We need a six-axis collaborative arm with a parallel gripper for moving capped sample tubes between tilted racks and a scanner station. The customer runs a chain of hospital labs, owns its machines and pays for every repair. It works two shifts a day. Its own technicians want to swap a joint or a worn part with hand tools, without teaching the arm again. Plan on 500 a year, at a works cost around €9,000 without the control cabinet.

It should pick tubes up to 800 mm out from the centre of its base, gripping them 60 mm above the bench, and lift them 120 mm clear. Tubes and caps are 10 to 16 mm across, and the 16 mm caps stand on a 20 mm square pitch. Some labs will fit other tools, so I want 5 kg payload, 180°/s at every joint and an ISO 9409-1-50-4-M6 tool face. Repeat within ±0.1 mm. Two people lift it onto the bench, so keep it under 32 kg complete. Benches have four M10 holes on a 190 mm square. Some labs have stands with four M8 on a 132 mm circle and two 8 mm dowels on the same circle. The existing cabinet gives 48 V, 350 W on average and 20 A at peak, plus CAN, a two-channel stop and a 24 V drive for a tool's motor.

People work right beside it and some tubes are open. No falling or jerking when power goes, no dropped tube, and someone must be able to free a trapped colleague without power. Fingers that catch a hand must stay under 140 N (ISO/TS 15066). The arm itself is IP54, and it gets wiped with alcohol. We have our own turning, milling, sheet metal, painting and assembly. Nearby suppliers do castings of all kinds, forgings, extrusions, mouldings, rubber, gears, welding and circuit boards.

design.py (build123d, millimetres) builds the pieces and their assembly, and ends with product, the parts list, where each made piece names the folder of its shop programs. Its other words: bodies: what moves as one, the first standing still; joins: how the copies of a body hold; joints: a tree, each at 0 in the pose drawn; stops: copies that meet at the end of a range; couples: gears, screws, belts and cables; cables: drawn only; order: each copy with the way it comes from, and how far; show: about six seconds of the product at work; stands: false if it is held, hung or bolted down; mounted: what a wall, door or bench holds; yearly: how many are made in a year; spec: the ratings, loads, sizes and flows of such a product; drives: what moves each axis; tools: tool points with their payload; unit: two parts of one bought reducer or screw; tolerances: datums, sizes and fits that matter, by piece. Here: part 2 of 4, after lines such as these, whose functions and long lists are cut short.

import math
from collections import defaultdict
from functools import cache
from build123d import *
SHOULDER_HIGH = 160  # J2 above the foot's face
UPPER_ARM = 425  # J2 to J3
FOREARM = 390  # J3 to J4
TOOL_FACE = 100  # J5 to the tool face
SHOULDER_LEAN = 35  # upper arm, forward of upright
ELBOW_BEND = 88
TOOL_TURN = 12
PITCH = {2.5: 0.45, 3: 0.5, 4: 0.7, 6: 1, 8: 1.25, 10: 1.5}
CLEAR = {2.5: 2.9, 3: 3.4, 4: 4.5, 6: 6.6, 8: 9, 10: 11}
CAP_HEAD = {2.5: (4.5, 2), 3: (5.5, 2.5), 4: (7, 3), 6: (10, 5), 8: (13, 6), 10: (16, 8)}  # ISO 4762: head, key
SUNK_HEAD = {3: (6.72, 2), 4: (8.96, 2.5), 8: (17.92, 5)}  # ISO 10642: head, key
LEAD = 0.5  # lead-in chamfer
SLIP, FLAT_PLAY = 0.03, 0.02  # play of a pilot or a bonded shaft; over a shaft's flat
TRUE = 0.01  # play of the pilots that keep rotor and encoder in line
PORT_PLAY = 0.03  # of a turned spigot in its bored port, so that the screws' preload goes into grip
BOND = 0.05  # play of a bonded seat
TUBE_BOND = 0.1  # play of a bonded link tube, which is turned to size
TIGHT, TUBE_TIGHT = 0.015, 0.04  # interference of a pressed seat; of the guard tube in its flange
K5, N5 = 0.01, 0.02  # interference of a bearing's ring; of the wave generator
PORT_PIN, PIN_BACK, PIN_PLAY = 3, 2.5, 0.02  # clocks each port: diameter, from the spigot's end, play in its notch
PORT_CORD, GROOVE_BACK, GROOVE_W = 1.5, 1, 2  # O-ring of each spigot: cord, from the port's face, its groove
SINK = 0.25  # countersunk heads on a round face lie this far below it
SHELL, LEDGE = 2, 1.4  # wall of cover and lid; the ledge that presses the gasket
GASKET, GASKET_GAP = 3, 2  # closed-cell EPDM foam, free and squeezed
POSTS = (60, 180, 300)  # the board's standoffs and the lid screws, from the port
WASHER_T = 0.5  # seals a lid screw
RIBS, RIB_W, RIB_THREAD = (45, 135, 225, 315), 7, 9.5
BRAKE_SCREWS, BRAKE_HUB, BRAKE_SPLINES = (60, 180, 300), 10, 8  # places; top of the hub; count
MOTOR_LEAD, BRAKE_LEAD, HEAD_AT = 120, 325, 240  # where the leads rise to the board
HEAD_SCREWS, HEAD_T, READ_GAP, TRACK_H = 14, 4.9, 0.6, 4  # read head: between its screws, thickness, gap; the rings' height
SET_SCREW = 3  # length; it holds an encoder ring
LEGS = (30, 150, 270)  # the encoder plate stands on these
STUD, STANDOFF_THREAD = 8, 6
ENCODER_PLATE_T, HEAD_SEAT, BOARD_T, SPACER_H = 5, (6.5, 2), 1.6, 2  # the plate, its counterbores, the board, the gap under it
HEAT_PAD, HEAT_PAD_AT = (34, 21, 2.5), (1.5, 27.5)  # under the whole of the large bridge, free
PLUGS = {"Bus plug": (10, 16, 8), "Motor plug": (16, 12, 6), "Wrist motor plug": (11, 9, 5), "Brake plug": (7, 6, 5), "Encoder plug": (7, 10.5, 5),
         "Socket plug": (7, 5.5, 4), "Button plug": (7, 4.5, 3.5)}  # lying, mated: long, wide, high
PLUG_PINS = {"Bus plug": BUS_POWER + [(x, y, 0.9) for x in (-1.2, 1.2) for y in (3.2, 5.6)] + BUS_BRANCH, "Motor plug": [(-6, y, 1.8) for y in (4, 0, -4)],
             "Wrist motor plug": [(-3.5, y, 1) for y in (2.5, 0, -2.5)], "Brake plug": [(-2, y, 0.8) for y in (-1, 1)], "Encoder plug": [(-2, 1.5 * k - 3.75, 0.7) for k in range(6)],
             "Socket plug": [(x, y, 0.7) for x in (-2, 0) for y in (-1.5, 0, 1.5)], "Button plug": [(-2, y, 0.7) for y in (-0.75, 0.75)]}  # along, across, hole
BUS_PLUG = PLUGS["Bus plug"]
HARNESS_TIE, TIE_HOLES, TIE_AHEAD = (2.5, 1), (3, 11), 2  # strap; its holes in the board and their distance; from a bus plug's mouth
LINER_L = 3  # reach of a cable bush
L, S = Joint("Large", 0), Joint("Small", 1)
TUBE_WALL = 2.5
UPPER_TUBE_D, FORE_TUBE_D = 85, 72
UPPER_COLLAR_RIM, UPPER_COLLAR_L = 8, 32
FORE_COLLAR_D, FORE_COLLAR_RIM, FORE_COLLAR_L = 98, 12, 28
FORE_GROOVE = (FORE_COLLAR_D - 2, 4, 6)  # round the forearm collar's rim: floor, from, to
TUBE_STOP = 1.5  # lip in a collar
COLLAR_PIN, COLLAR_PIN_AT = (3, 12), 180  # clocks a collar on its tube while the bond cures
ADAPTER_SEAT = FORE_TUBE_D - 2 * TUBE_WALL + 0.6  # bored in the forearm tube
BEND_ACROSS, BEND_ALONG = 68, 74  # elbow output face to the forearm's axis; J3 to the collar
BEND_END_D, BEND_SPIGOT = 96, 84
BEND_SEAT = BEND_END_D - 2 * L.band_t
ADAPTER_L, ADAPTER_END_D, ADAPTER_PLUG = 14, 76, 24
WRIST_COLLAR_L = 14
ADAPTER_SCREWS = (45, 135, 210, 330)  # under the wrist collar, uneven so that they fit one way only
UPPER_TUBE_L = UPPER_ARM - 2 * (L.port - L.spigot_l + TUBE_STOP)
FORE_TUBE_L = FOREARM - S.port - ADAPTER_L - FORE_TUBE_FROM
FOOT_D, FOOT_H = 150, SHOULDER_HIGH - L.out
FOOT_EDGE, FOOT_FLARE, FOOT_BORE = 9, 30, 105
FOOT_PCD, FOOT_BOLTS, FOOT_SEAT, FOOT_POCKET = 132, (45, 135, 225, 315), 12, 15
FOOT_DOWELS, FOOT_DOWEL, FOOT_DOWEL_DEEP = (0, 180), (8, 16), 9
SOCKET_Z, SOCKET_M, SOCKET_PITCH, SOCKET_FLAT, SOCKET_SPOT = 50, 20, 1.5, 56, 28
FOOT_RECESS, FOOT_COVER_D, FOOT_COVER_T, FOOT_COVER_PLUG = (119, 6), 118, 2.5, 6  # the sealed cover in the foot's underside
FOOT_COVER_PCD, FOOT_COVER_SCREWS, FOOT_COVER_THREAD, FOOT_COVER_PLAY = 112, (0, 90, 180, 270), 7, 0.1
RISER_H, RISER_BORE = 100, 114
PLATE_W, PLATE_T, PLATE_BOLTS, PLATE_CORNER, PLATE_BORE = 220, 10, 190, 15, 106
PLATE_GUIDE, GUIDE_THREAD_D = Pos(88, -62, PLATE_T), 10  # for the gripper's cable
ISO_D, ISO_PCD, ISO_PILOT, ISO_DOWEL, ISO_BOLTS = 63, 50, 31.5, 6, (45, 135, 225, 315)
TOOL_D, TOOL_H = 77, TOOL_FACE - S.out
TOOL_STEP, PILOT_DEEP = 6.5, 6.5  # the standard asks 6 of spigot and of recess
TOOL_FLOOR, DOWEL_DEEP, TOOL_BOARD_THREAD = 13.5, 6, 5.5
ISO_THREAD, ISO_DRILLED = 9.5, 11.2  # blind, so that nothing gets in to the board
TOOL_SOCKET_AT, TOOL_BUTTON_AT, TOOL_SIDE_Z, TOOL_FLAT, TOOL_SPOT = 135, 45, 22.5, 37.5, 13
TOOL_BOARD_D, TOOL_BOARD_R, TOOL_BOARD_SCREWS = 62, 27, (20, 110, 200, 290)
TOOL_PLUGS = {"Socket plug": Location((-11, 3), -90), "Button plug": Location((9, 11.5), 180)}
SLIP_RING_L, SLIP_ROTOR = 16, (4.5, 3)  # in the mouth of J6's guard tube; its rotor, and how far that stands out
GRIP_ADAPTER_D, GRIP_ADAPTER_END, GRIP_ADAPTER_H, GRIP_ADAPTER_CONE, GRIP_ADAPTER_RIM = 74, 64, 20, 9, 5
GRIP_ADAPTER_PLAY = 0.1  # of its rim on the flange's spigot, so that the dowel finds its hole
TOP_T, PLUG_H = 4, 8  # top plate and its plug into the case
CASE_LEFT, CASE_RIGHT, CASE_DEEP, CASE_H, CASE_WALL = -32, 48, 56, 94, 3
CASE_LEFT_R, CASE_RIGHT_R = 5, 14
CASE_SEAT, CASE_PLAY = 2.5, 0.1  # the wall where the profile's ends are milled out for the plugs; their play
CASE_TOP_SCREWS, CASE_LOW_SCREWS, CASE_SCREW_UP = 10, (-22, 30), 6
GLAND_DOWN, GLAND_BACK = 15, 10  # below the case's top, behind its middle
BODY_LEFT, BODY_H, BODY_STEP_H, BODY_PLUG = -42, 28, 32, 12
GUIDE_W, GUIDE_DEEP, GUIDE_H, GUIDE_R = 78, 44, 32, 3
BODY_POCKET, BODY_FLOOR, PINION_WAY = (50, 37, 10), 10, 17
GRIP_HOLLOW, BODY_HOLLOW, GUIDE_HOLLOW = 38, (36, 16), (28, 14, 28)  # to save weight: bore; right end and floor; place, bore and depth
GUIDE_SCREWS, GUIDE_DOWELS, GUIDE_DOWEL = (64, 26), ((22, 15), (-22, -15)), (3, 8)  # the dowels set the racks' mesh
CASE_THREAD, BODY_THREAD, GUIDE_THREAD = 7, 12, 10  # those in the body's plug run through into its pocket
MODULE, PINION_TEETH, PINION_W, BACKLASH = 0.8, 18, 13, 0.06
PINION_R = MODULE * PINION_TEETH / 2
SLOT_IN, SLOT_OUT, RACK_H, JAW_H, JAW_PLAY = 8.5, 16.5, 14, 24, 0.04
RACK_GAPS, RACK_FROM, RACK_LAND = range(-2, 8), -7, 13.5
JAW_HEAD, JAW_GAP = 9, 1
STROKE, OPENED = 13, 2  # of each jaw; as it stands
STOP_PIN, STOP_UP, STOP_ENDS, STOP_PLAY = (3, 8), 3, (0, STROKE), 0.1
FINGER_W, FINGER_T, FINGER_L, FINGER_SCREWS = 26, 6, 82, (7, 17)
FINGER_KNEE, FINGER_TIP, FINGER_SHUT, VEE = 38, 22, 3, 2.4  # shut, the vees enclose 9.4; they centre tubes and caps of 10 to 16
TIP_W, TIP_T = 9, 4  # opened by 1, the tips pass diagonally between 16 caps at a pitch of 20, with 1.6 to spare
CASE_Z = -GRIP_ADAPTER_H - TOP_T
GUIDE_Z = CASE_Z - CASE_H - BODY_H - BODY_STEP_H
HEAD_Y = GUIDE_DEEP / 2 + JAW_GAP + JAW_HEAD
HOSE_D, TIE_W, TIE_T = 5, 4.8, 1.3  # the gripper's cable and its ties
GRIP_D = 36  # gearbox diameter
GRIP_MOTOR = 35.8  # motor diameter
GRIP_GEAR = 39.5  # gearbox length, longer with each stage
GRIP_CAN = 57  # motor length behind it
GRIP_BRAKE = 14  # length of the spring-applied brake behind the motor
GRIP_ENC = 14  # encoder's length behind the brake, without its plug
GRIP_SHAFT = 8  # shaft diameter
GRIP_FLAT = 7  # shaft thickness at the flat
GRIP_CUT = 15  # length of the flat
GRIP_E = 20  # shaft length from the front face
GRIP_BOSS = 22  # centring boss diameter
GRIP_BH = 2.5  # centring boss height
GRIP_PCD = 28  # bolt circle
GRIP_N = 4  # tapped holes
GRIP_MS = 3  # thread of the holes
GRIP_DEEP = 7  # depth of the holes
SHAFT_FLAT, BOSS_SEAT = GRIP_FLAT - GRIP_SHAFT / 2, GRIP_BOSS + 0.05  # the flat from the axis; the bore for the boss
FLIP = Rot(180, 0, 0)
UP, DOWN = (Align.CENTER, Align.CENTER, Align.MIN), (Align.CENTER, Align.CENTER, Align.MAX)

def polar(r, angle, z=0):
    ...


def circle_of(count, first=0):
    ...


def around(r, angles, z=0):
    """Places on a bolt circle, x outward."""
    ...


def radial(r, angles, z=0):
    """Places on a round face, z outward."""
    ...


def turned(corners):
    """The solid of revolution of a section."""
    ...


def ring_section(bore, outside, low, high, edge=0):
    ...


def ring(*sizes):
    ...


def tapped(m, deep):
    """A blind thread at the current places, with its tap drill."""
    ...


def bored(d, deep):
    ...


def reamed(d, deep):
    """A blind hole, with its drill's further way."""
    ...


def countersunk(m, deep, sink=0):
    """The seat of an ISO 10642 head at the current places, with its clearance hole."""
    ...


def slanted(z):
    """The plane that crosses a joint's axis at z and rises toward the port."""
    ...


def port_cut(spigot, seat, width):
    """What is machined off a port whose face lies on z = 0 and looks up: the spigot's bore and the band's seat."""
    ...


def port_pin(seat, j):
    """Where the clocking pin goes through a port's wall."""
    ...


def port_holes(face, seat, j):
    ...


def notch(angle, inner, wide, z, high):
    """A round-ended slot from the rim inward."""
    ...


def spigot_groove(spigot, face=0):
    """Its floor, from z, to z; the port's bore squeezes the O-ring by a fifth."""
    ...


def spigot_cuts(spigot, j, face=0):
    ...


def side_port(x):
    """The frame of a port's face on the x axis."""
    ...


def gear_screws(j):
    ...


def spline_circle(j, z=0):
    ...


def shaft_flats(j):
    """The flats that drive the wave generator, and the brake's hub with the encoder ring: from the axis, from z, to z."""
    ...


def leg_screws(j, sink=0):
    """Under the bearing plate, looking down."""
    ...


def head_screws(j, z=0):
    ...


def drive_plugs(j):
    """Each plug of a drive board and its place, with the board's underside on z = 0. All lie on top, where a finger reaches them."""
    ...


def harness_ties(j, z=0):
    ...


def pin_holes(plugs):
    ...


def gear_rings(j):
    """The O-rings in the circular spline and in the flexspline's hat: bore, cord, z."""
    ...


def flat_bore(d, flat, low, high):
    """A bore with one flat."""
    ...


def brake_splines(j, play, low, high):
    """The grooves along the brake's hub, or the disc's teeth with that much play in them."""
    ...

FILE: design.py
@cache
def make_brake_disc(j):
    """Lined on both faces. It floats along the hub's splines, so that the armature clamps it against the counter plate."""
    low, high = j.brake_z + 2.15, j.brake_z + 4
    with BuildPart() as part:
        add(ring(j.tail_d + 5.1, j.brake_pcd - 6.5, low, high))
        add(brake_splines(j, 0.05, low, high))
    return part.part


def ring_screws(j):
    """The set screws of the motor ring, on the shaft's flat, and of the output ring, on the guard tube."""
    return radial(shaft_flats(j)[1][0] + SET_SCREW, [0], j.track_z - 1.75) + radial(j.tube_d / 2 + SET_SCREW, [0], j.encoder_z - 2.75)


@cache
def make_motor_track(j):
    hub, low, z = j.tail_d + 5, j.brake_z + BRAKE_HUB, j.track_z
    with BuildPart() as part:
        add(turned([(j.tail_d, low, 0.3), (hub, low), (hub, z), (j.track_d, z), (j.track_d, z + TRACK_H), (j.track_d - 10, z + TRACK_H), (j.track_d - 10, z + 1.5), (j.tail_d, z + 1.5)]))
        with Locations(ring_screws(j)[0]):
            bored(3, SET_SCREW)
    return part.part


@cache
def make_output_track(j):
    """The lip of its hub stops on the guard tube's end and sets the read gap; the hub runs in a ball bearing."""
    bore, hub, journal, low, face, lip = j.tube_d + 2 * TRUE, j.tube_d + 2 * SET_SCREW, j.steady[0] + K5, j.track_z + 2, j.track_z + TRACK_H, j.tube_z + j.tube_l
    with BuildPart() as part:
        add(turned([(bore, low, 0.3), (j.track_d - 12, low), (j.track_d - 12, face), (hub, face), (hub, j.encoder_z), (journal, j.encoder_z), (journal, j.encoder_top, 0.3),
                    (j.tube_bore, j.encoder_top, LEAD), (j.tube_bore, lip), (bore, lip)]))
        with Locations(ring_screws(j)[1]):
            bored(3, SET_SCREW + 0.5)
    return part.part


@cache
def make_read_head(j):
    inner = j.tube_d / 2 + SET_SCREW + 0.5
    with BuildPart() as part:
        with BuildSketch(Plane.XY.offset(j.encoder_z)):
            with Locations(around((inner + j.head_r) / 2, [HEAD_AT])):
                RectangleRounded(j.head_r - inner, HEAD_SCREWS + 6, 2)
        extrude(amount=-HEAD_T)
        with Locations(head_screws(j, j.encoder_z)):
            bored(3, 4)
    return part.part


@cache
def make_slip_ring_body():
    """Its collar stands on z = 0, as a cable bush's does."""
    d, pocket = S.tube_bore - 0.25, SLIP_ROTOR[0] + 0.1
    with BuildPart() as part:
        add(turned([(pocket, -SLIP_RING_L), (d, -SLIP_RING_L, LEAD), (d, 0), (d + 4, 0), (d + 4, 1, 0.3), (0, 1), (0, -2), (pocket, -2)]))
    return part.part


@cache
def make_slip_ring_rotor():
    d, out = SLIP_ROTOR
    with BuildPart() as part:
        add(turned([(0, -SLIP_RING_L - out), (d, -SLIP_RING_L - out, 0.3), (d, -2.05), (0, -2.05)]))
    return part.part


@cache
def make_cable_bush(hole):
    """Lines a hole for cables; its collar stands on z = 0."""
    with BuildPart() as part:
        add(turned([(hole - 1.5, -LINER_L, 0.2), (hole - BOND, -LINER_L, 0.3), (hole - BOND, 0), (hole + 2, 0), (hole + 2, 1, 0.3), (hole - 1.5, 1, 0.5)]))
    return part.part


@cache
def make_heat_pad():
    """Drawn free; board and encoder plate squeeze it by a fifth."""
    with BuildPart() as part:
        Box(*HEAT_PAD)
    return part.part


def ball_track(bore, outside, wide, gap):
    """The inner ring's outside with its groove, or the balls' side of it that far away."""
    land, ball = bore + 0.32 * (outside - bore) + gap, 0.2 * wide
    return [(land, wide / 2 - ball), (land - 1.4, wide / 2), (land, wide / 2 + ball)]


@cache
def make_inner_ring(bore, outside, wide):
    track = ball_track(bore, outside, wide, 0)
    with BuildPart() as part:
        add(turned([(bore, 0, 0.3), (track[0][0], 0), *track, (track[0][0], wide), (bore, wide, 0.3)]))
    return part.part


@cache
def make_outer_ring(bore, outside, wide):
    track, race = ball_track(bore, outside, wide, 0.04), outside - 0.32 * (outside - bore)
    with BuildPart() as part:
        add(turned([(track[0][0], 0.3), (race, 0.3), (race, 0), (outside, 0, 0.3), (outside, wide, 0.3), (race, wide), (race, wide - 0.3), (track[0][0], wide - 0.3), *track[::-1]]))
    return part.part


@cache
def make_seal(bore, outside, wide):
    """A lip seal, its air side on z = 0."""
    room = outside - bore
    with BuildPart() as part:
        add(turned([(bore + 0.3 * room, 0), (outside, 0, 0.3), (outside, wide, 0.3), (outside - 0.25 * room, wide), (outside - 0.25 * room, 0.3 * wide), (bore + 0.45 * room, 0.3 * wide), (bore + 0.35 * room, 0.85 * wide), (bore, 0.7 * wide), (bore, 0.6 * wide)]))
    return part.part


def dust_seal(j):
    return j.gear_d - 2 * j.dust_w, j.gear_d, j.dust_w


@cache
def make_wave_spring(j):
    """Three waves, at its working height."""
    *sizes, thick = j.wave
    rise = (j.wave_h - thick) / 2
    edges = [Edge.make_spline([polar(d / 2, a, rise + rise * math.cos(math.radians(3 * a))) for a in circle_of(36)], periodic=True) for d in sizes]
    with BuildPart() as part:
        extrude(Face.make_surface_from_curves(*edges), amount=thick, dir=(0, 0, 1))
    return part.part


@cache
def make_plug(piece):
    """A right-angle board header with its keyed, latched plug in it; the lead leaves along +x."""
    long, wide, high = PLUGS[piece]
    with BuildPart() as part:
        Box(long, wide, high, align=UP)
        with Locations((0, wide / 2, high)):
            Box(long, 1.6, 1.6, mode=Mode.SUBTRACT)  # the key
        with Locations((0, 0, high)):
            Box(long / 2, wide / 3, 1, mode=Mode.SUBTRACT)  # the latch
        for along, across, d in PLUG_PINS[piece]:
            with Locations((along, across)):
                Cylinder(d / 2 - 0.125, BOARD_T + 0.6, align=DOWN)
    return part.part


@cache
def make_harness_tie(j):
    """Through two holes of the drive board and round both bus leads, which it draws down on its saddle. The board's top lies on z = 0."""
    (wide, thick), across, saddle, top = HARNESS_TIE, TIE_HOLES[1], (BUS_PLUG[2] - j.power_d) / 2, (BUS_PLUG[2] + j.power_d) / 2
    with BuildPart() as part:
        with BuildSketch(Plane.YZ):
            with Locations((0, (top - BOARD_T) / 2)):
                RectangleRounded(across + thick, top + BOARD_T + 2 * thick, 1.3)
                RectangleRounded(across - thick, top + BOARD_T, 0.3, mode=Mode.SUBTRACT)
        extrude(amount=wide / 2, both=True)
        Box(wide, across, saddle, align=UP)
        with Locations((0, across / 2 + 1.5, top - 1)):  # ratchet head
            Box(wide + 1, 3, 4)
    return part.part


# ================================================================ standard parts
def hex_socket(key, top, deep):
    with BuildPart(mode=Mode.PRIVATE) as part:
        with BuildSketch(Plane.XY.offset(top)):
            RegularPolygon(key / 2, 6, major_radius=False)
        extrude(amount=-deep)
    return part.part


@cache
def make_cap_screw(m, long):
    head, key = CAP_HEAD[m]
    with BuildPart() as part:
        add(turned([(0, -long), (m, -long, 0.1 * m), (m, 0), (head, 0), (head, m, 0.1 * m), (0, m)]))
        add(hex_socket(key, m, 0.55 * m), mode=Mode.SUBTRACT)
    return part.part


@cache
def make_sunk_screw(m, long):
    head, key = SUNK_HEAD[m]
    with BuildPart() as part:
        add(turned([(0, -long), (m, -long, 0.1 * m), (m, (m - head) / 2), (head, 0), (0, 0)]))
        add(hex_socket(key, 0, 0.44 * m), mode=Mode.SUBTRACT)
    return part.part


@cache
def make_set_screw(m, long):
    with BuildPart() as part:
        add(turned([(0, -long), (m, -long, 0.12 * m), (m, 0), (0, 0)]))
        add(hex_socket(m / 2, 0, 0.4 * m), mode=Mode.SUBTRACT)
    return part.part


@cache
def make_o_ring(bore, cord):
    with BuildPart() as part:
        Torus((bore + cord) / 2, cord / 2)
    return part.part


@cache
def make_dowel(d, long):
    with BuildPart() as part:
        add(turned([(0, 0), (d, 0, 0.1 * d), (d, long, 0.1 * d), (0, long)]))
    return part.part


@cache
def make_standoff(long):
    with BuildPart() as part:
        with BuildSketch():
            RegularPolygon(2.75, 6, major_radius=False, rotation=30)
        extrude(amount=long)
        add(turned([(0, -STUD), (3, -STUD, 0.3), (3, -0.75), (2.35, -0.75), (2.35, 0), (0, 0)]))
        with Locations((0, 0, long)):
            bored(3, STANDOFF_THREAD)
    return part.part


@cache
def make_spacer(bore, outside, high):
    with BuildPart() as part:
        add(ring(bore, outside, 0, high))
    return part.part


@cache
def make_socket(thread, behind, flange, front, mouth):
    """A round screw-in socket: its thread points to -z."""
    with BuildPart() as part:
        add(turned([(0, -behind), (thread, -behind, 0.4), (thread, 0), (flange, 0), (flange, 2.5, 0.4), (mouth + 3, 2.5), (mouth + 3, front, 0.4), (mouth, front), (mouth, 3), (0, 3)]))
        with Locations(around(0.3 * mouth, circle_of(6), 3)):  # contacts
            Cylinder(0.05 * mouth, front - 4, align=UP)
    return part.part


@cache
def make_button():
    with BuildPart() as part:
        add(turned([(0, -9), (8, -9, 0.4), (8, 0), (11, 0), (11, 1.5, 0.5), (6.5, 1.5), (6.5, 2.5, 0.4), (0, 2.5)]))
    return part.part


@cache
def make_gland():
    with BuildPart() as part:
        with BuildSketch():
            RegularPolygon(5.5, 6, major_radius=False)
        extrude(amount=7)
        add(turned([(0, -5), (8, -5, 0.4), (8, 0), (10, 0), (10, 9), (7, 14), (0, 14)]))
        Hole(HOSE_D / 2 + 0.05, 20)
    return part.part


@cache
def make_cable_guide():
    """The gripper's cable slides through it."""
    with BuildPart() as part:
        with BuildSketch():
            RegularPolygon(6.5, 6, major_radius=False)
        extrude(amount=6)
        add(turned([(0, -PLATE_T + 1), (GUIDE_THREAD_D, -PLATE_T + 1, 0.4), (GUIDE_THREAD_D, 0), (12, 0), (12, 14, 1), (0, 14)]))
        Hole(HOSE_D / 2 + 0.75, 20)
        fillet(part.edges().group_by(Axis.Z)[-1].sort_by(SortBy.RADIUS)[0], 1.5)
    return part.part


@cache
def make_tie(tube):
    """Drawn round a link tube and the gripper's cable, which lies at +x."""
    reach = (tube + HOSE_D) / 2
    lean = math.degrees(math.acos((tube - HOSE_D) / 2 / reach))
    with BuildPart() as part:
        with BuildSketch():
            for more, mode in ((TIE_T, Mode.ADD), (0, Mode.SUBTRACT)):
                big, small = polar(tube / 2 + more, lean), polar(HOSE_D / 2 + more + 0.2, lean) + Vector(reach + 0.2, 0)
                with BuildSketch(mode=mode):
                    with BuildLine():
                        ThreePointArc(big, (-tube / 2 - more, 0), (big.X, -big.Y))
                        Line((big.X, -big.Y), (small.X, -small.Y))
                        ThreePointArc((small.X, -small.Y), (reach + HOSE_D / 2 + more + 0.4, 0), small)
                        Line(small, big)
                    make_face()
        extrude(amount=TIE_W / 2, both=True)
        with Locations((-tube / 2 - 3.2, 0, 0)):  # ratchet head
            Box(5.6, 8, 7.9)
    return part.part


# ================================================================ links
def collar_section(spigot, tube, outside, rim, long):
    """The port's face lies on z = 0; the spigot points down and the tube runs through to a lip."""
    end = -L.spigot_l
    return [(tube - 2 * TUBE_WALL, end, LEAD), (spigot - PORT_PLAY, end, 0.8), (spigot - PORT_PLAY, 0), (outside, 0, LEAD), (outside, rim), (tube + 3, long), (tube + TUBE_BOND, long, LEAD), (tube + TUBE_BOND, end + TUBE_STOP), (tube - 2 * TUBE_WALL, end + TUBE_STOP)]


UPPER_COLLAR = (L.spigot_d, UPPER_TUBE_D, L.neck, UPPER_COLLAR_RIM, UPPER_COLLAR_L)
FORE_COLLAR = (BEND_SPIGOT, FORE_TUBE_D, FORE_COLLAR_D, FORE_COLLAR_RIM, FORE_COLLAR_L)


def collar(spigot, tube, *sizes):
    with BuildPart() as part:
        add(turned(collar_section(spigot, tube, *sizes)))
        with Locations(radial(spigot / 2, L.port_angles, -L.screw_back)):
            bored(L.m, (spigot - tube) / 2 + 1)
        with Locations(radial(spigot / 2, [COLLAR_PIN_AT], -L.screw_back)):
            bored(COLLAR_PIN[0] - TIGHT, (spigot - tube) / 2 + 1)
        spigot_cuts(spigot, L)
    return part.part


@cache
def make_upper_collar():
    return collar(*UPPER_COLLAR)


@cache
def make_forearm_collar():
    floor, low, high = FORE_GROOVE
    with BuildPart() as part:
        add(collar(*FORE_COLLAR))
        add(ring(floor, FORE_COLLAR_D + 1, low, high), mode=Mode.SUBTRACT)
    return part.part


TUBE_LOCK = L.spigot_l - TUBE_STOP - L.screw_back  # the port's screws reach into the tube this far from its end


UPPER_TUBE_SECTION = ring_section(UPPER_TUBE_D - 2 * TUBE_WALL, UPPER_TUBE_D, 0, UPPER_TUBE_L, LEAD)
FORE_TUBE_SECTION = [(FORE_TUBE_D - 2 * TUBE_WALL, 0, LEAD), (FORE_TUBE_D, 0, LEAD), (FORE_TUBE_D, FORE_TUBE_L, LEAD), (ADAPTER_SEAT, FORE_TUBE_L, LEAD),
                     (ADAPTER_SEAT, FORE_TUBE_L - ADAPTER_PLUG - 1), (FORE_TUBE_D - 2 * TUBE_WALL, FORE_TUBE_L - ADAPTER_PLUG - 2)]


def tube_lock(d, z):
    """The holes for a port's screws and for the collar's pin."""
    with Locations(radial(d / 2, L.port_angles, z)):
        bored(CLEAR[L.m], 4)
    with Locations(radial(d / 2, [COLLAR_PIN_AT], z)):
        bored(COLLAR_PIN[0] + SLIP, 4)


@cache
def make_upper_tube():
    with BuildPart() as part:
        add(turned(UPPER_TUBE_SECTION))
        for z in (TUBE_LOCK, UPPER_TUBE_L - TUBE_LOCK):
            tube_lock(UPPER_TUBE_D, z)
    return part.part


@cache
def make_forearm_tube():
    with BuildPart() as part:
        add(turned(FORE_TUBE_SECTION))
        tube_lock(FORE_TUBE_D, TUBE_LOCK)
        with Locations(radial(FORE_TUBE_D / 2, ADAPTER_SCREWS, FORE_TUBE_L - WRIST_COLLAR_L / 2)):
            countersunk(3, 4, SINK)
    return part.part


ADAPTER_PLUG_D = ADAPTER_SEAT - TUBE_BOND
ADAPTER_SECTION = [(S.spigot_bore, -S.spigot_l, LEAD), (S.spigot_d - PORT_PLAY, -S.spigot_l, 0.8), (S.spigot_d - PORT_PLAY, 0), (S.neck, 0, 0.3), (ADAPTER_END_D, ADAPTER_L, 0.3), (ADAPTER_PLUG_D, ADAPTER_L),
                   (ADAPTER_PLUG_D, ADAPTER_L + ADAPTER_PLUG, 0.8), (S.spigot_bore, ADAPTER_L + ADAPTER_PLUG, LEAD)]
WRIST_COLLAR_SECTION = ring_section(FORE_TUBE_D + TUBE_BOND, ADAPTER_END_D, 0, WRIST_COLLAR_L, LEAD)


@cache
def make_wrist_adapter():
    with BuildPart() as part:
        add(turned(ADAPTER_SECTION))
        with Locations(radial(S.spigot_d / 2, S.port_angles, -S.screw_back) + radial(ADAPTER_PLUG_D / 2, ADAPTER_SCREWS, ADAPTER_L + WRIST_COLLAR_L / 2)):
            bored(3, 7)
        spigot_cuts(S.spigot_d, S)
    return part.part


@cache
def make_wrist_collar():
    with BuildPart() as part:
        add(turned(WRIST_COLLAR_SECTION))
    return part.part


BEND_END = Pos(0, 0, -BEND_ACROSS) * side_port(BEND_ALONG)


def bend_body(wall, stock=0):
    """The elbow's outside, or its hollow: round sections fanned about the inner corner, and a straight port at each end."""
    pivot = Vector(BEND_ALONG - L.band_w, 0, -L.band_w)
    start, end = L.d / 2 - wall, BEND_END_D / 2 - wall
    sections = []
    for k in range(9):
        c, s = math.cos(math.pi * k / 16), math.sin(math.pi * k / 16)
        inner, outer = (pivot - Vector((pivot.X - way * start) * c, 0, (BEND_ACROSS - L.band_w - way * end) * s) for way in (1, -1))
        across = (inner - outer).normalized()
        sections.append(Face(Wire.make_circle((inner - outer).length / 2, Plane((inner + outer) / 2, x_dir=across, z_dir=across.cross(Vector(0, -1, 0))))))
    with BuildPart(mode=Mode.PRIVATE) as part:
        loft(sections)
        extrude(sections[0], amount=L.band_w + stock, dir=(0, 0, 1))
        extrude(sections[-1], amount=L.band_w + stock, dir=(1, 0, 0))
    return part.part


BEND_PORTS = [(Location(), L.spigot_d, L.seat_d, L.d), (BEND_END, BEND_SPIGOT, BEND_SEAT, BEND_END_D)]  # face, bore, band's seat, outside


def bend_lip(spigot, outside, stock=0):
    """The thicker wall inside a port."""
    return turned([(spigot - 2 * stock, stock), (outside - 2, stock), (outside - 2, -L.band_w), (spigot - 2 * stock, -L.band_w)])


@cache
def make_elbow_bend():
    with BuildPart() as part:
        add(bend_body(0))
        add(bend_body(L.wall), mode=Mode.SUBTRACT)
        for face, spigot, seat, outside in BEND_PORTS:
            with Locations(face):
                add(bend_lip(spigot, outside))
                add(port_cut(spigot, seat, L.band_w), mode=Mode.SUBTRACT)
            port_holes(face, seat, L)
    return part.part


# ================================================================ foot, riser, tool flange
FOOT_SECTION = [(FOOT_BORE, FOOT_RECESS[1], LEAD), FOOT_RECESS, (FOOT_RECESS[0], 0, LEAD), (FOOT_D, 0, LEAD), (FOOT_D, FOOT_EDGE), (L.d, FOOT_FLARE), (L.d, FOOT_H - L.band_w), (L.seat_d, FOOT_H - L.band_w), (L.seat_d, FOOT_H, 0.3),
                (L.spigot_d, FOOT_H, LEAD), (L.spigot_d, FOOT_H - L.band_w - 1), (FOOT_BORE, FOOT_H - L.band_w - 3)]
FOOT_COVER = Pos(0, 0, FOOT_RECESS[1]) * FLIP


@cache
def make_foot():
    with BuildPart() as part:
        add(turned(FOOT_SECTION))
        for angle in FOOT_BOLTS:
            add(notch(angle, (FOOT_PCD - FOOT_POCKET) / 2, FOOT_POCKET, FOOT_SEAT, FOOT_FLARE), mode=Mode.SUBTRACT)
        with Locations(around(FOOT_PCD / 2, FOOT_BOLTS, FOOT_SEAT)):
            bored(CLEAR[8], FOOT_SEAT)
        with Locations([FLIP * at for at in around(FOOT_PCD / 2, FOOT_DOWELS)]):
            reamed(FOOT_DOWEL[0] + SLIP, FOOT_DOWEL_DEEP)
        with Locations(radial(SOCKET_FLAT + 5, [90], SOCKET_Z)):
            bored(SOCKET_SPOT, 5)
            bored(SOCKET_M, 12)
        port_holes(Pos(0, 0, FOOT_H), L.seat_d, L)
        with Locations([FOOT_COVER * at for at in foot_cover_screws()]):
            tapped(3, FOOT_COVER_THREAD)
    return part.part


def foot_cover_screws(z=0):
    return around(FOOT_COVER_PCD / 2, FOOT_COVER_SCREWS, z)


FOOT_COVER_SECTION = [(0, 0), (FOOT_BORE - 8, 0), (FOOT_BORE - 8, -FOOT_COVER_PLUG, 0.3), (FOOT_BORE - FOOT_COVER_PLAY, -FOOT_COVER_PLUG, 0.8), (FOOT_BORE - FOOT_COVER_PLAY, 0),
                      (FOOT_COVER_D, 0), (FOOT_COVER_D, FOOT_COVER_T, 0.3), (0, FOOT_COVER_T)]


@cache
def make_foot_cover():
    """Shuts the arm's underside, with an O-ring in the foot's bore; its screws lie outside that seal, in blind threads."""
    floor, low, high = spigot_groove(FOOT_BORE)
    with BuildPart() as part:
        add(turned(FOOT_COVER_SECTION))
        add(ring(floor, FOOT_BORE + 1, low, high), mode=Mode.SUBTRACT)
        with Locations(foot_cover_screws(FOOT_COVER_T)):
            bored(CLEAR[3], FOOT_COVER_T)
    return part.part


RISER_SECTION = ring_section(RISER_BORE, FOOT_D, 0, RISER_H, 1)
RISER_THREAD = 17


@cache
def make_riser():
    with BuildPart() as part:
        add(turned(RISER_SECTION))
        for end in (Pos(0, 0, RISER_H), FLIP):
            with Locations([end * at for at in around(FOOT_PCD / 2, FOOT_BOLTS)]):
                tapped(8, RISER_THREAD)
        with Locations(around(FOOT_PCD / 2, FOOT_DOWELS, RISER_H)):
            reamed(FOOT_DOWEL[0] - TIGHT, FOOT_DOWEL[1] / 2)
    return part.part


@cache
def make_riser_plate():
    with BuildPart() as part:
        with BuildSketch():
            RectangleRounded(PLATE_W, PLATE_W, PLATE_CORNER)
            Circle(PLATE_BORE / 2, mode=Mode.SUBTRACT)
            with GridLocations(PLATE_BOLTS, PLATE_BOLTS, 2, 2):
                Circle(CLEAR[10] / 2, mode=Mode.SUBTRACT)
        extrude(amount=PLATE_T)
        with Locations([FLIP * at for at in around(FOOT_PCD / 2, FOOT_BOLTS)]):
            countersunk(8, PLATE_T, SINK)
        with Locations(PLATE_GUIDE):
            bored(GUIDE_THREAD_D, PLATE_T)
    return part.part


TOOL_SECTION = [(0, PILOT_DEEP), (ISO_PILOT, PILOT_DEEP), (ISO_PILOT, 0, LEAD), (ISO_D, 0, 0.3), (ISO_D, TOOL_STEP), (TOOL_D, TOOL_STEP, 0.8), (TOOL_D, TOOL_H, 0.3), (S.spigot_d, TOOL_H, LEAD), (S.spigot_d, TOOL_FLOOR), (0, TOOL_FLOOR)]


@cache
def make_tool_flange():
    with BuildPart() as part:
        add(turned(TOOL_SECTION))
        with Locations([FLIP * at for at in around(ISO_PCD / 2, ISO_BOLTS)]):
            bored(6, ISO_THREAD)
            bored(6 - PITCH[6], ISO_DRILLED)
        with Locations(FLIP * Pos(ISO_PCD / 2, 0)):
            reamed(ISO_DOWEL, DOWEL_DEEP)
        with Locations(around(TOOL_BOARD_R, TOOL_BOARD_SCREWS, TOOL_FLOOR)):
            tapped(2.5, TOOL_BOARD_THREAD)
        with Locations(radial(TOOL_FLAT + 3, (TOOL_SOCKET_AT, TOOL_BUTTON_AT), TOOL_SIDE_Z)):
            bored(TOOL_SPOT, 3)
            bored(8, 8)
        port_holes(Pos(0, 0, TOOL_H), TOOL_D, S)
    return part.part


TOOL_BOARD_PLUGS = [(piece, Pos(0, 0, BOARD_T) * at) for piece, at in ({"Bus plug": Location()} | TOOL_PLUGS).items()]


@cache
def make_tool_board():
    with BuildPart() as part:
        with BuildSketch():
            Circle(TOOL_BOARD_D / 2)
            with Locations(around(TOOL_BOARD_R, TOOL_BOARD_SCREWS)):
                Circle(1.35, mode=Mode.SUBTRACT)
        extrude(amount=BOARD_T)
        pin_holes(TOOL_BOARD_PLUGS)
    return part.part


# ================================================================ gripper
GRIP_ADAPTER_SECTION = [(GRIP_HOLLOW, 0, LEAD), (GRIP_HOLLOW, -GRIP_ADAPTER_H, LEAD), (GRIP_ADAPTER_END, -GRIP_ADAPTER_H), (GRIP_ADAPTER_D, GRIP_ADAPTER_CONE - GRIP_ADAPTER_H),
                        (GRIP_ADAPTER_D, GRIP_ADAPTER_RIM, 0.8), (ISO_D + GRIP_ADAPTER_PLAY, GRIP_ADAPTER_RIM, LEAD), (ISO_D + GRIP_ADAPTER_PLAY, 0)]  # its rim centres on the flange's spigot
TOOL_DOWEL_L = 30


@cache
def make_gripper_adapter():
    with BuildPart() as part:
        add(turned(GRIP_ADAPTER_SECTION))
        with Locations(around(ISO_PCD / 2, ISO_BOLTS)):
            bored(CLEAR[6], GRIP_ADAPTER_H)
        with Locations(around(ISO_PCD / 2, [0])):
            bored(ISO_DOWEL - TIGHT, GRIP_ADAPTER_H)
    return part.part


def case_outline(inset=0, left=CASE_LEFT):
    """Corners (x, y, radius) of the gripper's case, or of a line that far inside it."""
    y = CASE_DEEP / 2 - inset
    return [(CASE_RIGHT - inset, y, CASE_RIGHT_R - inset), (CASE_RIGHT - inset, -y, CASE_RIGHT_R - inset), (left + inset, -y, CASE_LEFT_R - inset), (left + inset, y, CASE_LEFT_R - inset)]


def box_outline(wide, deep, r):
    return [(sx * wide / 2, sy * deep / 2, r) for sx, sy in ((1, 1), (1, -1), (-1, -1), (-1, 1))]


def prism(corners, top, high):
    """An outline of corners (x, y, radius), drawn down from top."""
    with BuildPart(mode=Mode.PRIVATE) as part:
        with BuildSketch(Plane.XY.offset(top)) as sketch:
            Polygon([c[:2] for c in reversed(corners)], align=None)
            for x, y, r in corners:
                if r:
                    fillet(sketch.vertices().sort_by_distance((x, y, 0))[0], r)
        extrude(amount=high, dir=(0, 0, -1))
    return part.part


PLUG_INSET = CASE_SEAT + CASE_PLAY / 2
CASE_SEATS = (PLUG_H + 0.5, BODY_PLUG + 0.5)  # their depths, at the top and below


def case_screws(inset=0):
    """The four into the top plate and the four into the body, with the case's top on z = 0."""
    top = [Plane((x, y, -PLUG_H / 2), z_dir=(way, 0, 0)) for x, way in ((CASE_LEFT + inset, -1), (CASE_RIGHT - inset, 1)) for y in (-CASE_TOP_SCREWS, CASE_TOP_SCREWS)]
    low = [Plane((x, way * (CASE_DEEP / 2 - inset), CASE_SCREW_UP - CASE_H), z_dir=(0, way, 0)) for way in (-1, 1) for x in CASE_LOW_SCREWS]
    return [Location(p) for p in top], [Location(p) for p in low]


GLAND_AT = Location(Plane((CASE_LEFT, GLAND_BACK, -GLAND_DOWN), z_dir=(-1, 0, 0)))


@cache
def make_gripper_top():
    with BuildPart() as part:
        add(prism(case_outline(), TOP_T, TOP_T))
        add(prism(case_outline(PLUG_INSET), 0, PLUG_H))
        chamfer(part.edges().group_by(Axis.Z)[0], LEAD)
        Hole(GRIP_HOLLOW / 2)
        with Locations(around(ISO_PCD / 2, ISO_BOLTS, TOP_T)):
            bored(CLEAR[6], TOP_T + PLUG_H)
        with Locations(around(ISO_PCD / 2, [0], TOP_T)):
            bored(ISO_DOWEL + SLIP, TOP_T + PLUG_H)
        with Locations(case_screws(PLUG_INSET)[0]):
            tapped(3, CASE_THREAD)
    return part.part


@cache
def make_gripper_case():
    with BuildPart() as part:
        add(prism(case_outline(), 0, CASE_H))
        add(prism(case_outline(CASE_WALL), 0, CASE_H), mode=Mode.SUBTRACT)
        for top, deep in zip((0, CASE_SEATS[1] - CASE_H), CASE_SEATS):
            add(prism(case_outline(CASE_SEAT), top, deep), mode=Mode.SUBTRACT)
        with Locations(sum(case_screws(), [])):
            countersunk(3, CASE_WALL)
        with Locations(GLAND_AT):
            bored(8, CASE_WALL)
    return part.part


BODY_TOP = BODY_H + BODY_STEP_H
GRIP_MOTOR_SCREWS = (45, 135, 225, 315)
BODY_ROOM = [(BODY_HOLLOW[0] if x > 0 else x, y, r) for x, y, r in box_outline(*BODY_POCKET)]


@cache
def make_gripper_body():
    """Its underside lies on z = 0."""
    with BuildPart() as part:
        add(prism(case_outline(PLUG_INSET), BODY_TOP + BODY_PLUG, BODY_PLUG))
        chamfer(part.edges().group_by(Axis.Z)[-1], LEAD)
        add(prism(case_outline(0, BODY_LEFT), BODY_TOP, BODY_H))
        add(prism(box_outline(GUIDE_W, GUIDE_DEEP, GUIDE_R), BODY_STEP_H, BODY_STEP_H))
        add(prism(box_outline(*BODY_POCKET), BODY_TOP + BODY_PLUG, BODY_TOP + BODY_PLUG - BODY_FLOOR), mode=Mode.SUBTRACT)
        add(prism(BODY_ROOM, BODY_TOP + BODY_PLUG, BODY_TOP + BODY_PLUG - BODY_HOLLOW[1]), mode=Mode.SUBTRACT)
        Hole(PINION_WAY / 2)
        with Locations((0, 0, BODY_FLOOR)):
            bored(BOSS_SEAT, GRIP_BH + 0.5)
        with Locations([FLIP * at for at in around(GRIP_PCD / 2, GRIP_MOTOR_SCREWS)]):
            countersunk(3, BODY_FLOOR, SINK)
        with Locations(FLIP):
            with GridLocations(*GUIDE_SCREWS, 2, 2):
                tapped(4, GUIDE_THREAD)
        with Locations([Pos(at) * FLIP for at in GUIDE_DOWELS]):
            reamed(GUIDE_DOWEL[0] - TIGHT, GUIDE_DOWEL[1] / 2)
        with Locations([Pos(0, 0, BODY_TOP + CASE_H) * at for at in case_screws(PLUG_INSET)[1]]):
            bored(3, BODY_THREAD)
    return part.part


STOP_X, SLOT_H, STOP_FOOT = (SLOT_IN + SLOT_OUT) / 2, JAW_H + JAW_PLAY, JAW_H - STOP_UP + STOP_PIN[1]


@cache
def make_jaw_guide():
    with BuildPart() as part:
        add(prism(box_outline(GUIDE_W, GUIDE_DEEP, GUIDE_R), 0, GUIDE_H))
        Box(2 * SLOT_OUT, GUIDE_DEEP, RACK_H, align=DOWN, mode=Mode.SUBTRACT)
        with GridLocations(2 * STOP_X, 0, 2, 1):
            Box(SLOT_OUT - SLOT_IN, GUIDE_DEEP, SLOT_H, align=DOWN, mode=Mode.SUBTRACT)
            reamed(STOP_PIN[0] + SLIP, STOP_FOOT)
        with GridLocations(*GUIDE_SCREWS, 2, 2):
            bored(CLEAR[4], GUIDE_H)
        with GridLocations(2 * GUIDE_HOLLOW[0], 0, 2, 1):
            bored(*GUIDE_HOLLOW[1:])
        with Locations(*GUIDE_DOWELS):
            reamed(GUIDE_DOWEL[0] + TIGHT, GUIDE_DOWEL[1] / 2 + 1)
    return part.part


RACK_PITCH, PRESSURE = math.pi * MODULE, math.radians(20)

@cache
def make_jaw():
    """A guide bar with a rack on its side and a head across its front end, as it stands when shut."""
    inner, outer, back, neck = SLOT_IN + JAW_PLAY, SLOT_OUT - JAW_PLAY, GUIDE_DEEP / 2, JAW_HEAD - HEAD_Y
    tip, root = PINION_R - MODULE, PINION_R + 1.25 * MODULE
    half = lambda x: RACK_PITCH / 4 + BACKLASH / 2 + (PINION_R - x) * math.tan(PRESSURE)
    with BuildPart() as part:
        add(prism([(SLOT_IN + 1, back, 0), (SLOT_IN + 1, RACK_FROM, 0), (tip, RACK_FROM, 0), (tip, back, 0)], -JAW_PLAY, RACK_LAND))
        add(prism([(outer, back, 0), (outer, -HEAD_Y, 0), (-FINGER_W / 2, -HEAD_Y, 0), (-FINGER_W / 2, neck, 0), (inner, neck, 0), (inner, back, 0)], -JAW_PLAY, JAW_H - JAW_PLAY))
        with BuildSketch():
            with Locations([(0, k * RACK_PITCH + OPENED) for k in RACK_GAPS]):
                Polygon((tip, -half(tip)), (root, -half(root)), (root, half(root)), (tip, half(tip)), align=None)
        extrude(amount=-RACK_H, mode=Mode.SUBTRACT)
        with BuildSketch(Plane.XY.offset(-JAW_H)):  # the stop pin runs in here
            with Locations((STOP_X, sum(STOP_ENDS) / 2)):
                SlotCenterToCenter(STROKE - 2 * STOP_PLAY, STOP_PIN[0] + 2 * STOP_PLAY, rotation=90)
        extrude(amount=STOP_UP + 0.5, mode=Mode.SUBTRACT)
        with Locations(finger_screws(HEAD_Y)):
            bored(4, JAW_HEAD)
    return part.part


def finger_screws(y):
    return [Location(Plane((0, -y, -z), z_dir=(0, -1, 0))) for z in FINGER_SCREWS]


FINGER_BACK, FINGER_TOE = HEAD_Y + FINGER_T, FINGER_L - FINGER_TIP
FINGER_OUTLINE = [(-HEAD_Y, -JAW_PLAY, 0), (-HEAD_Y, 4 - FINGER_KNEE, 5), (-FINGER_SHUT, -FINGER_TOE + 4, 0), (-FINGER_SHUT, -FINGER_L, 0), (-FINGER_SHUT - TIP_T, -FINGER_L, 1),
                  (-FINGER_SHUT - FINGER_T, -FINGER_TOE, 5), (-FINGER_BACK, -FINGER_KNEE, 3), (-FINGER_BACK, -JAW_PLAY, 1)]  # y, z, radius
TIP_FLANK = [(TIP_W / 2, -FINGER_L - 2, 0), (TIP_W / 2, -FINGER_TOE, 6), (FINGER_W / 2, -JAW_H, 0), (FINGER_W / 2, -FINGER_L - 2, 0)]  # what is cut off each side: x, z, radius


@cache
def make_finger():
    with BuildPart() as part:
        with Locations(Location(Plane.YZ)):
            add(prism(FINGER_OUTLINE, FINGER_W / 2, FINGER_W))
        with Locations(Location(Plane.XZ), Pos(0, -FINGER_BACK) * Rot(0, 0, 180) * Location(Plane.XZ)):
            add(prism(TIP_FLANK, FINGER_BACK, FINGER_BACK), mode=Mode.SUBTRACT)
        with BuildSketch(Plane.XY.offset(-FINGER_L)):  # a 120 degree vee centres the tube
            wide = VEE * math.tan(math.radians(60))
            Polygon((-wide, -FINGER_SHUT), (0, -FINGER_SHUT - VEE), (wide, -FINGER_SHUT), align=None)
        extrude(amount=FINGER_L, mode=Mode.SUBTRACT)
        with Locations(finger_screws(FINGER_BACK)):
            countersunk(4, FINGER_T)
    return part.part


@cache
def make_pinion():
    base = PINION_R * math.cos(PRESSURE)
    involute = lambda a: math.tan(a) - a
    half = lambda r: math.degrees((RACK_PITCH / 2 - BACKLASH) / (2 * PINION_R) + involute(PRESSURE) - involute(math.acos(min(base / r, 1))))
    radii = [PINION_R - 1.25 * MODULE, base, PINION_R, PINION_R + MODULE / 2, PINION_R + MODULE]
    with BuildPart() as part:
        with BuildSketch():
            with BuildLine():
                teeth = circle_of(PINION_TEETH)
                for a, after in zip(teeth, teeth[1:] + [360]):
                    rising, falling = ([polar(r, a + way * half(r)) for r in radii] for way in (-1, 1))
                    for flank in (rising, falling):
                        Line(flank[:2])
                        ThreePointArc(flank[1], flank[2], flank[4])
                    Line(rising[-1], falling[-1])
                    Line(falling[0], polar(radii[0], after - half(radii[0])))
            make_face()
        extrude(amount=PINION_W)
        add(flat_bore(GRIP_SHAFT + SLIP, SHAFT_FLAT, 0, PINION_W), mode=Mode.SUBTRACT)
    return part.part


def make_grip_gearbox():
    with BuildPart() as box:
        with Locations((0, 0, -GRIP_GEAR / 2)):
            Cylinder(GRIP_D / 2, GRIP_GEAR)
        chamfer(box.edges(), 0.4)
        with BuildSketch(Plane.XY.offset(-GRIP_DEEP - 1), Plane.XY.offset(2 - GRIP_GEAR)):
            Circle(GRIP_D / 2)
            Circle(GRIP_D / 2 - 0.4, mode=Mode.SUBTRACT)
        extrude(amount=0.5, mode=Mode.SUBTRACT)  # joints of front cover, ring gear and motor flange
        with Locations((0, 0, GRIP_BH / 2)):
            Cylinder(GRIP_BOSS / 2, GRIP_BH)
        with PolarLocations(GRIP_PCD / 2, GRIP_N, 45):
            Cylinder(GRIP_MS / 2, 2 * GRIP_DEEP, mode=Mode.SUBTRACT)
        Cylinder(GRIP_SHAFT / 2 + 0.1, 2 * GRIP_DEEP, mode=Mode.SUBTRACT)
    return box.part


def make_grip_motor():
    end = -GRIP_GEAR - GRIP_CAN
    with BuildPart() as motor:
        with Locations((0, 0, end + GRIP_CAN / 2)):
            Cylinder(GRIP_MOTOR / 2, GRIP_CAN)
        fillet(motor.edges().group_by(Axis.Z)[0], GRIP_MOTOR * 0.03)
        with Locations((0, 0, end + GRIP_CAN * 0.45)):
            Cylinder(GRIP_MOTOR / 2 + 0.08, GRIP_CAN * 0.6)  # flux ring rolled round the can
        with Locations((0, 0, end)):
            Cylinder(GRIP_MOTOR * 0.48, GRIP_BRAKE, align=DOWN)  # it keeps the grip when the power goes
        with Locations((0, 0, end - GRIP_BRAKE)):
            Cylinder(GRIP_MOTOR * 0.45, GRIP_ENC, align=DOWN)  # encoder under its cap
        with Locations((0, -GRIP_MOTOR * 0.2, end - GRIP_BRAKE - GRIP_ENC)):
            Box(15, 7, 6, align=DOWN)  # eight-way plug
    return motor.part


def make_grip_shaft():
    with BuildPart() as shaft:
        with Locations((0, 0, (GRIP_E - GRIP_DEEP) / 2)):
            Cylinder(GRIP_SHAFT / 2, GRIP_E + GRIP_DEEP)
        chamfer(shaft.edges().group_by(Axis.Z)[-1], 0.4)
        with Locations((GRIP_FLAT, 0, GRIP_E - GRIP_CUT / 2)):
            Box(GRIP_SHAFT, GRIP_SHAFT, GRIP_CUT, mode=Mode.SUBTRACT)  # the flat
    return shaft.part


# ================================================================ the axes, as the arm stands
X, Y, Z = Vector(1, 0, 0), Vector(0, 1, 0), Vector(0, 0, 1)
ALONG_UPPER, ALONG_FORE = (Z.rotate(Axis.X, a) for a in (SHOULDER_LEAN, SHOULDER_LEAN + ELBOW_BEND))
FOOT_Z = PLATE_T + RISER_H
P1 = Z * (FOOT_Z + SHOULDER_HIGH)
P2 = P1 + X * (L.port + L.out)
P3 = P2 + ALONG_UPPER * UPPER_ARM
P4 = P3 - X * (L.out + BEND_ACROSS) + ALONG_FORE * FOREARM
P5 = P4 + X * (S.port + S.out)
P6 = P5 - Y * (S.port + S.out)


def frame(origin, x, z):
    return Location(Plane(origin, x_dir=x, z_dir=z))


def way(at, local=Z):
    """A direction of that frame, in the product."""
    return (at * Pos(local)).position - at.position


def point(at, *local):
    return (at * Pos(*local)).position


class Axle:
    """One joint in the arm: its size, the bodies of its housing, output and rotor, and their frames."""

    def __init__(self, name, size, held, driven, origin, axis, port, clock):
        self.name, self.j, self.held, self.driven, self.rotor = name, size, held, driven, name + " rotor"
        self.at, self.out, self.axis = frame(origin, port, axis), frame(origin, clock, axis), axis
        self.port = self.at * side_port(size.port)


AXLES = J1, J2, J3, J4, J5, J6 = (
    Axle("J1", L, "shoulder", "base", P1, Z, X, X),
    Axle("J2", L, "upper arm", "shoulder", P2, X, ALONG_UPPER, Z),
    Axle("J3", L, "upper arm", "forearm", P3, X, -ALONG_UPPER, ALONG_FORE),
    Axle("J4", S, "forearm", "wrist 1", P4, -X, -ALONG_FORE, Y),
    Axle("J5", S, "wrist 1", "wrist 2", P5, Y, -X, Z),
    Axle("J6", S, "wrist 2", "tool", P6, Z, Y, polar(1, TOOL_TURN)),
)
FOOT = Pos(0, 0, FOOT_Z)
BEND = J3.out * Pos(0, 0, -L.out)
FORE_PORT = BEND * BEND_END
TOOL = J6.out * Pos(0, 0, -TOOL_FACE)
CASE, GUIDE = TOOL * Pos(0, 0, CASE_Z), TOOL * Pos(0, 0, GUIDE_Z)

# ================================================================ where each copy lies, what holds it, and when it goes in
PLACES, BODIES, JOINS = defaultdict(list), defaultdict(list, base=[]), []


def place(piece, body, *places):
    """Notes copies of a piece on a body, and gives their names."""
    names = [f"{piece}-{len(PLACES[piece]) + k + 1}" for k in range(len(places))]
    PLACES[piece] += places
    BODIES[body] += names
    return names


def join(copies, to, how):
    JOINS.extend([copy, to[0], how] for copy in copies)


def step(copies, come_from=None, travel=40):
    return {"put": copies, "from": list(come_from), "travel": travel} if come_from else {"put": copies}


def group(name, steps, come_from, travel):
    return [{"group": name, "steps": steps}, step(["@" + name], come_from, travel)]


def one_by_one(piece, body, places, travel=25):
    """Screws that each come along their own axis."""
    return [step(place(piece, body, at), way(at), travel) for at in places]


def port_screws(face, body, seat, j, long):
    """Class 10.9, tightened crosswise while the faces are pressed together: M4 to 4 kN, M3 to 2 kN. They clamp the wall on the spigot, which holds by friction:
    in a large port 510 N at each of 16 screws, against 380 N from 200 N m of torque and of bending together."""
    return one_by_one(f"Sunk screw M{j.m}x{long}", body, [face * at for at in radial(seat / 2 - SINK, j.port_angles, -j.screw_back)])


def clocking_pin(face, body, seat, j, wall):
    """Pressed through a port's wall; the spigot's notch slides over it."""
    long = 8 if seat == L.seat_d else 6
    at = face * port_pin(seat - 2 * SINK, j)
    pin = place(f"Dowel {PORT_PIN}x{long}", body, at * FLIP)
    join(pin, wall, "press")
    return step(pin, way(at), 15)


def collar_pin(face, body, spigot, collar):
    at = face * radial(spigot / 2 - LEAD, [COLLAR_PIN_AT], -L.screw_back)[0]
    pin = place("Dowel %gx%g" % COLLAR_PIN, body, at * FLIP)
    join(pin, collar, "press")
    return step(pin, way(at), 20)


def spigot_ring(face, body, spigot):
    """Stretched over the spigot into its groove."""
    return {"put": place(f"O-ring {spigot - 2 * PORT_CORD:g}x{PORT_CORD}", body, face * Pos(0, 0, -GROOVE_BACK - GROOVE_W / 2)), "in_place": "opened"}


def drive_unit(a):
    """The steps that build one joint on the bench. Each wear part comes out again: by screws, or with a puller."""
    j, at, rear, front = a.j, a.at, a.axis, -a.axis
    reached = at * Rot(0, 0, 180)  # the set screws look away from the port, over the low side of the rim
    held = lambda piece, z=0: place(f"{j.name} {piece}", a.held, at * Pos(0, 0, z))
    spun = lambda piece, z=0: place(f"{j.name} {piece}", a.rotor, reached * Pos(0, 0, z))
    driven = lambda piece, z=0: place(f"{j.name} {piece}", a.driven, a.out * Pos(0, 0, z))
    on_held = lambda piece, places: place(piece, a.held, *[at * p for p in places])
    far, seat_z = 2 * j.lid_z + 30, j.encoder_top - HEAD_SEAT[1]

    a.housing, a.stator, a.magnets, shaft = held("housing"), held("stator"), spun("rotor"), spun("rotor shaft")
    gear_seal = place(f"{j.name} gear seal", a.held, at * Pos(0, 0, j.gear_z + j.gear_seal[2]) * FLIP)
    front_bearing = held("front bearing outer ring", j.front_z) + spun("front bearing inner ring", j.front_z)
    rear_bearing = held("rear bearing outer ring", j.plate_z) + spun("rear bearing inner ring", j.plate_z)
    steady = held("encoder bearing outer ring", j.encoder_z) + driven("encoder bearing inner ring", j.encoder_z)
    a.flexspline, a.spline, a.cam = held("flexspline"), driven("circular spline"), spun("wave generator")
    gear = a.flexspline + held("output bearing outer ring") + driven("output bearing inner ring") + a.spline + a.cam
    spline_ring, hat_ring = (place(f"O-ring {bore}x{cord}", body, at * Pos(0, 0, z)) for (bore, cord, z), body in zip(gear_rings(j), (a.driven, a.held)))
    dust, a.flange = held("dust seal", j.nose_z + 0.2), driven("output flange")
    nose_seal, tube = driven("nose seal", j.spline_z - j.nose_seal[2] - 0.2), driven("guard tube", j.tube_z)
    output_track = place(f"{j.name} output encoder ring", a.driven, reached)
    motor_screw, output_screw = (one_by_one(f"Set screw M3x{SET_SCREW}", body, [reached * p], 60) for p, body in zip(ring_screws(j), (a.rotor, a.driven)))
    encoder_plate, a.board = held("encoder plate", j.encoder_z), held("drive board", j.board_z)
    plugs = [copy for piece, spot in drive_plugs(j) for copy in on_held(piece, [Pos(0, 0, j.board_z) * spot])]
    heat_pad = on_held("Heat pad", [Pos(*HEAT_PAD_AT, j.board_z - SPACER_H / 2)]) if j is L else []
    mouth, legs = a.out * Pos(0, 0, j.floor_z) * FLIP, around(j.post_r, LEGS, j.plate_top)
    liner = place("Slip ring body", a.driven, mouth) + place("Slip ring rotor", a.held, mouth) if a is J6 else place(f"{j.name} cable bush", a.driven, mouth)
    flange_screws = [a.out * p * FLIP for p in spline_circle(j, -j.out)]
    if j is L:
        plate = group(a.name + " plate", [step(held("bearing plate")), step(on_held("Heat post", legs), rear, 10), step(on_held("Sunk screw M3x16", leg_screws(j, SINK)), front, 20)], rear, far)
    else:
        plate = [step(held("bearing plate"), rear, far), step(on_held(f"Standoff {j.leg}", legs), rear, 80)]

    # The front bearing takes the gear's thrust both ways: each of its rings, like the wave generator, lies between a shoulder and a snap ring.
    join(gear_seal + dust + front_bearing[:1], a.housing, "press")
    join(a.stator, a.housing, "glue")
    join(a.magnets, shaft, "glue")
    join(front_bearing[1:] + rear_bearing[1:] + a.cam, shaft, "press")
    join(nose_seal + tube, a.flange, "press")
    join(liner[:1], a.flange, "glue")
    join(steady[1:], output_track, "press")
    join(heat_pad, encoder_plate, "glue")
    join(plugs, a.board, "solder")
    return [
        step(a.housing),
        clocking_pin(a.port, a.held, j.seat_d, j, a.housing),
        step(front_bearing, front, 70),
        step(held("bore snap ring", j.front_z), front, 70),
        step(a.stator + held("windings"), rear, far),
        *group(a.rotor, [step(shaft), step(a.magnets, rear, 80), step(rear_bearing, rear, 50)], rear, far),
        step(spun("shaft snap ring", j.front_z), front, 70),
        step(gear_seal, front, 60),
        step(held("wave spring", j.plate_z + j.rear[2]), rear, far),
        *plate,
        step(on_held("Cap screw M3x12", around(j.rib_r, RIBS, j.plate_top)), rear, 80),
        *group(a.name + " gear", [step(gear), step(hat_ring, rear, 10), step(spline_ring, front, 10)], front, 60),
        step(on_held(f"Cap screw M{j.m}x{GEAR_SCREW[j]}", [p * FLIP for p in around(j.gear_pcd / 2, gear_screws(j), j.race_z)]), front, 60),
        step(spun("wave generator snap ring", j.cam_z), front, 30),
        step(dust, front, 20),
        *group(a.name + " output", [step(a.flange), step(tube, rear, 30), step(nose_seal, rear, far), step(liner, front, 30), spigot_ring(a.out * Pos(0, 0, -j.out), a.driven, j.spigot_d)], front, far),
        step(place(f"Cap screw M{j.m}x{FLANGE_SCREW[j]}", a.driven, *flange_screws), front, 50),
        step(held("brake body") + held("brake armature") + held("brake lever") + spun("brake disc") + spun("brake hub"), rear, 80),
        step(on_held("Cap screw M3x20", around(j.brake_pcd / 2, BRAKE_SCREWS, j.brake_top - 3)), rear, 80),
        step(spun("motor encoder ring"), rear, 60),
        *motor_screw,
        *group(a.name + " output ring", [step(output_track), step(steady, rear, 15)], rear, 60),
        *output_screw,
        step(encoder_plate, rear, 50),
        step(on_held("Cap screw M3x8", around(j.post_r, LEGS, seat_z)), rear, 30),
        step(held("encoder read head"), way(at, polar(1, HEAD_AT)), 50),
        step(on_held("Cap screw M3x6", head_screws(j, seat_z)), rear, 15),
        step(on_held("Board spacer", around(j.post_r, POSTS, j.encoder_top)) + heat_pad, rear, 30),
        *group(a.name + " board", [step(a.board), step(plugs, rear, 15)], rear, 40),
        step(on_held(f"Standoff {j.top_post}", around(j.post_r, POSTS, j.board_top)), rear, 30),
    ]


def closing(a):
    """The harness is plugged in and tied down. Cover, ring and lid are keyed and bonded into one cap, in which the self-adhesive gasket sticks."""
    j = a.j
    ties = place(f"{j.name} harness tie", a.held, *[a.at * p for p in harness_ties(j, j.board_top)])
    shell, trim, top, bung = (place(f"{j.name} {piece}", a.held, a.at) for piece in ("cover", "ring", "lid", "stopper"))
    foam = place(f"{j.name} gasket", a.held, a.at * Location(slanted(j.rim_z)) * Pos(-0.35, 0, GASKET_GAP - GASKET))
    wells = [a.at * p for p in around(j.post_r, POSTS, j.boss_z + SHELL)]
    join(ties, a.board, "tie")
    join(shell + top, trim, "glue")
    join(foam, shell, "glue")
    join(bung, shell, "press")
    return [
        {"put": ties, "in_place": "tied"},
        *group(a.name + " cap", [step(shell), step(foam, -a.axis, 30), step(trim, a.axis, 15), step(top, a.axis, 15), step(bung, way(a.at, -X), 20)], a.axis, 90),
        step(place("Sealing washer", a.held, *wells), a.axis, 20),
        step(place("Cap screw M3x6", a.held, *[at * Pos(0, 0, WASHER_T) for at in wells]), a.axis, 20),
    ]


GEAR_SCREW, FLANGE_SCREW = {L: 30, S: 20}, {L: 25, S: 20}  # lengths
units = {a: drive_unit(a) for a in AXLES}

riser, foot = place("Riser", "base", Pos(0, 0, PLATE_T)), place("Foot", "base", FOOT)
riser_plate = place("Riser plate", "base", Location())
foot_dowels = place("Dowel 8x16", "base", *around(FOOT_PCD / 2, FOOT_DOWELS, FOOT_Z - FOOT_DOWEL[1] / 2))
BASE_SOCKET = FOOT * radial(SOCKET_FLAT, [90], SOCKET_Z)[0]
upper_collars = place("Upper collar", "upper arm", J2.port, J3.port)
upper_tube = place("Upper tube", "upper arm", J2.port * Pos(0, 0, TUBE_STOP - L.spigot_l))
elbow_bend, fore_collar = place("Elbow bend", "forearm", BEND), place("Forearm collar", "forearm", FORE_PORT)
fore_tube = place("Forearm tube", "forearm", FORE_PORT * Pos(0, 0, TUBE_STOP - L.spigot_l))
adapter, wrist_collar = place("Wrist adapter", "forearm", J4.port), place("Wrist collar", "forearm", J4.port * Pos(0, 0, ADAPTER_L))
tool_flange, tool_board = place("Tool flange", "tool", TOOL), place("Tool board", "tool", TOOL * Pos(0, 0, TOOL_FLOOR + SPACER_H))
TOOL_BOARD_TOP = TOOL_FLOOR + SPACER_H + BOARD_T
tool_plugs = [copy for piece, spot in TOOL_BOARD_PLUGS for copy in place(piece, "tool", TOOL * Pos(0, 0, TOOL_FLOOR + SPACER_H) * spot)]
grip_adapter, tool_dowel = place("Gripper adapter", "tool", TOOL), place("Dowel 6x30", "tool", TOOL * Pos(ISO_PCD / 2, 0, DOWEL_DEEP - 1 - TOOL_DOWEL_L))
guide = place("Jaw guide", "tool", GUIDE)
stop_pins = place("Dowel 3x8", "tool", *[GUIDE * Pos(x, 0, -STOP_FOOT) for x in (STOP_X, -STOP_X)])
grip_body, guide_dowels = place("Gripper body", "tool", GUIDE), place("Dowel 3x8", "tool", *[GUIDE * Pos(x, y, -GUIDE_DOWEL[1] / 2) for x, y in GUIDE_DOWELS])
GRIP_FACE = GUIDE * Pos(0, 0, BODY_FLOOR) * FLIP
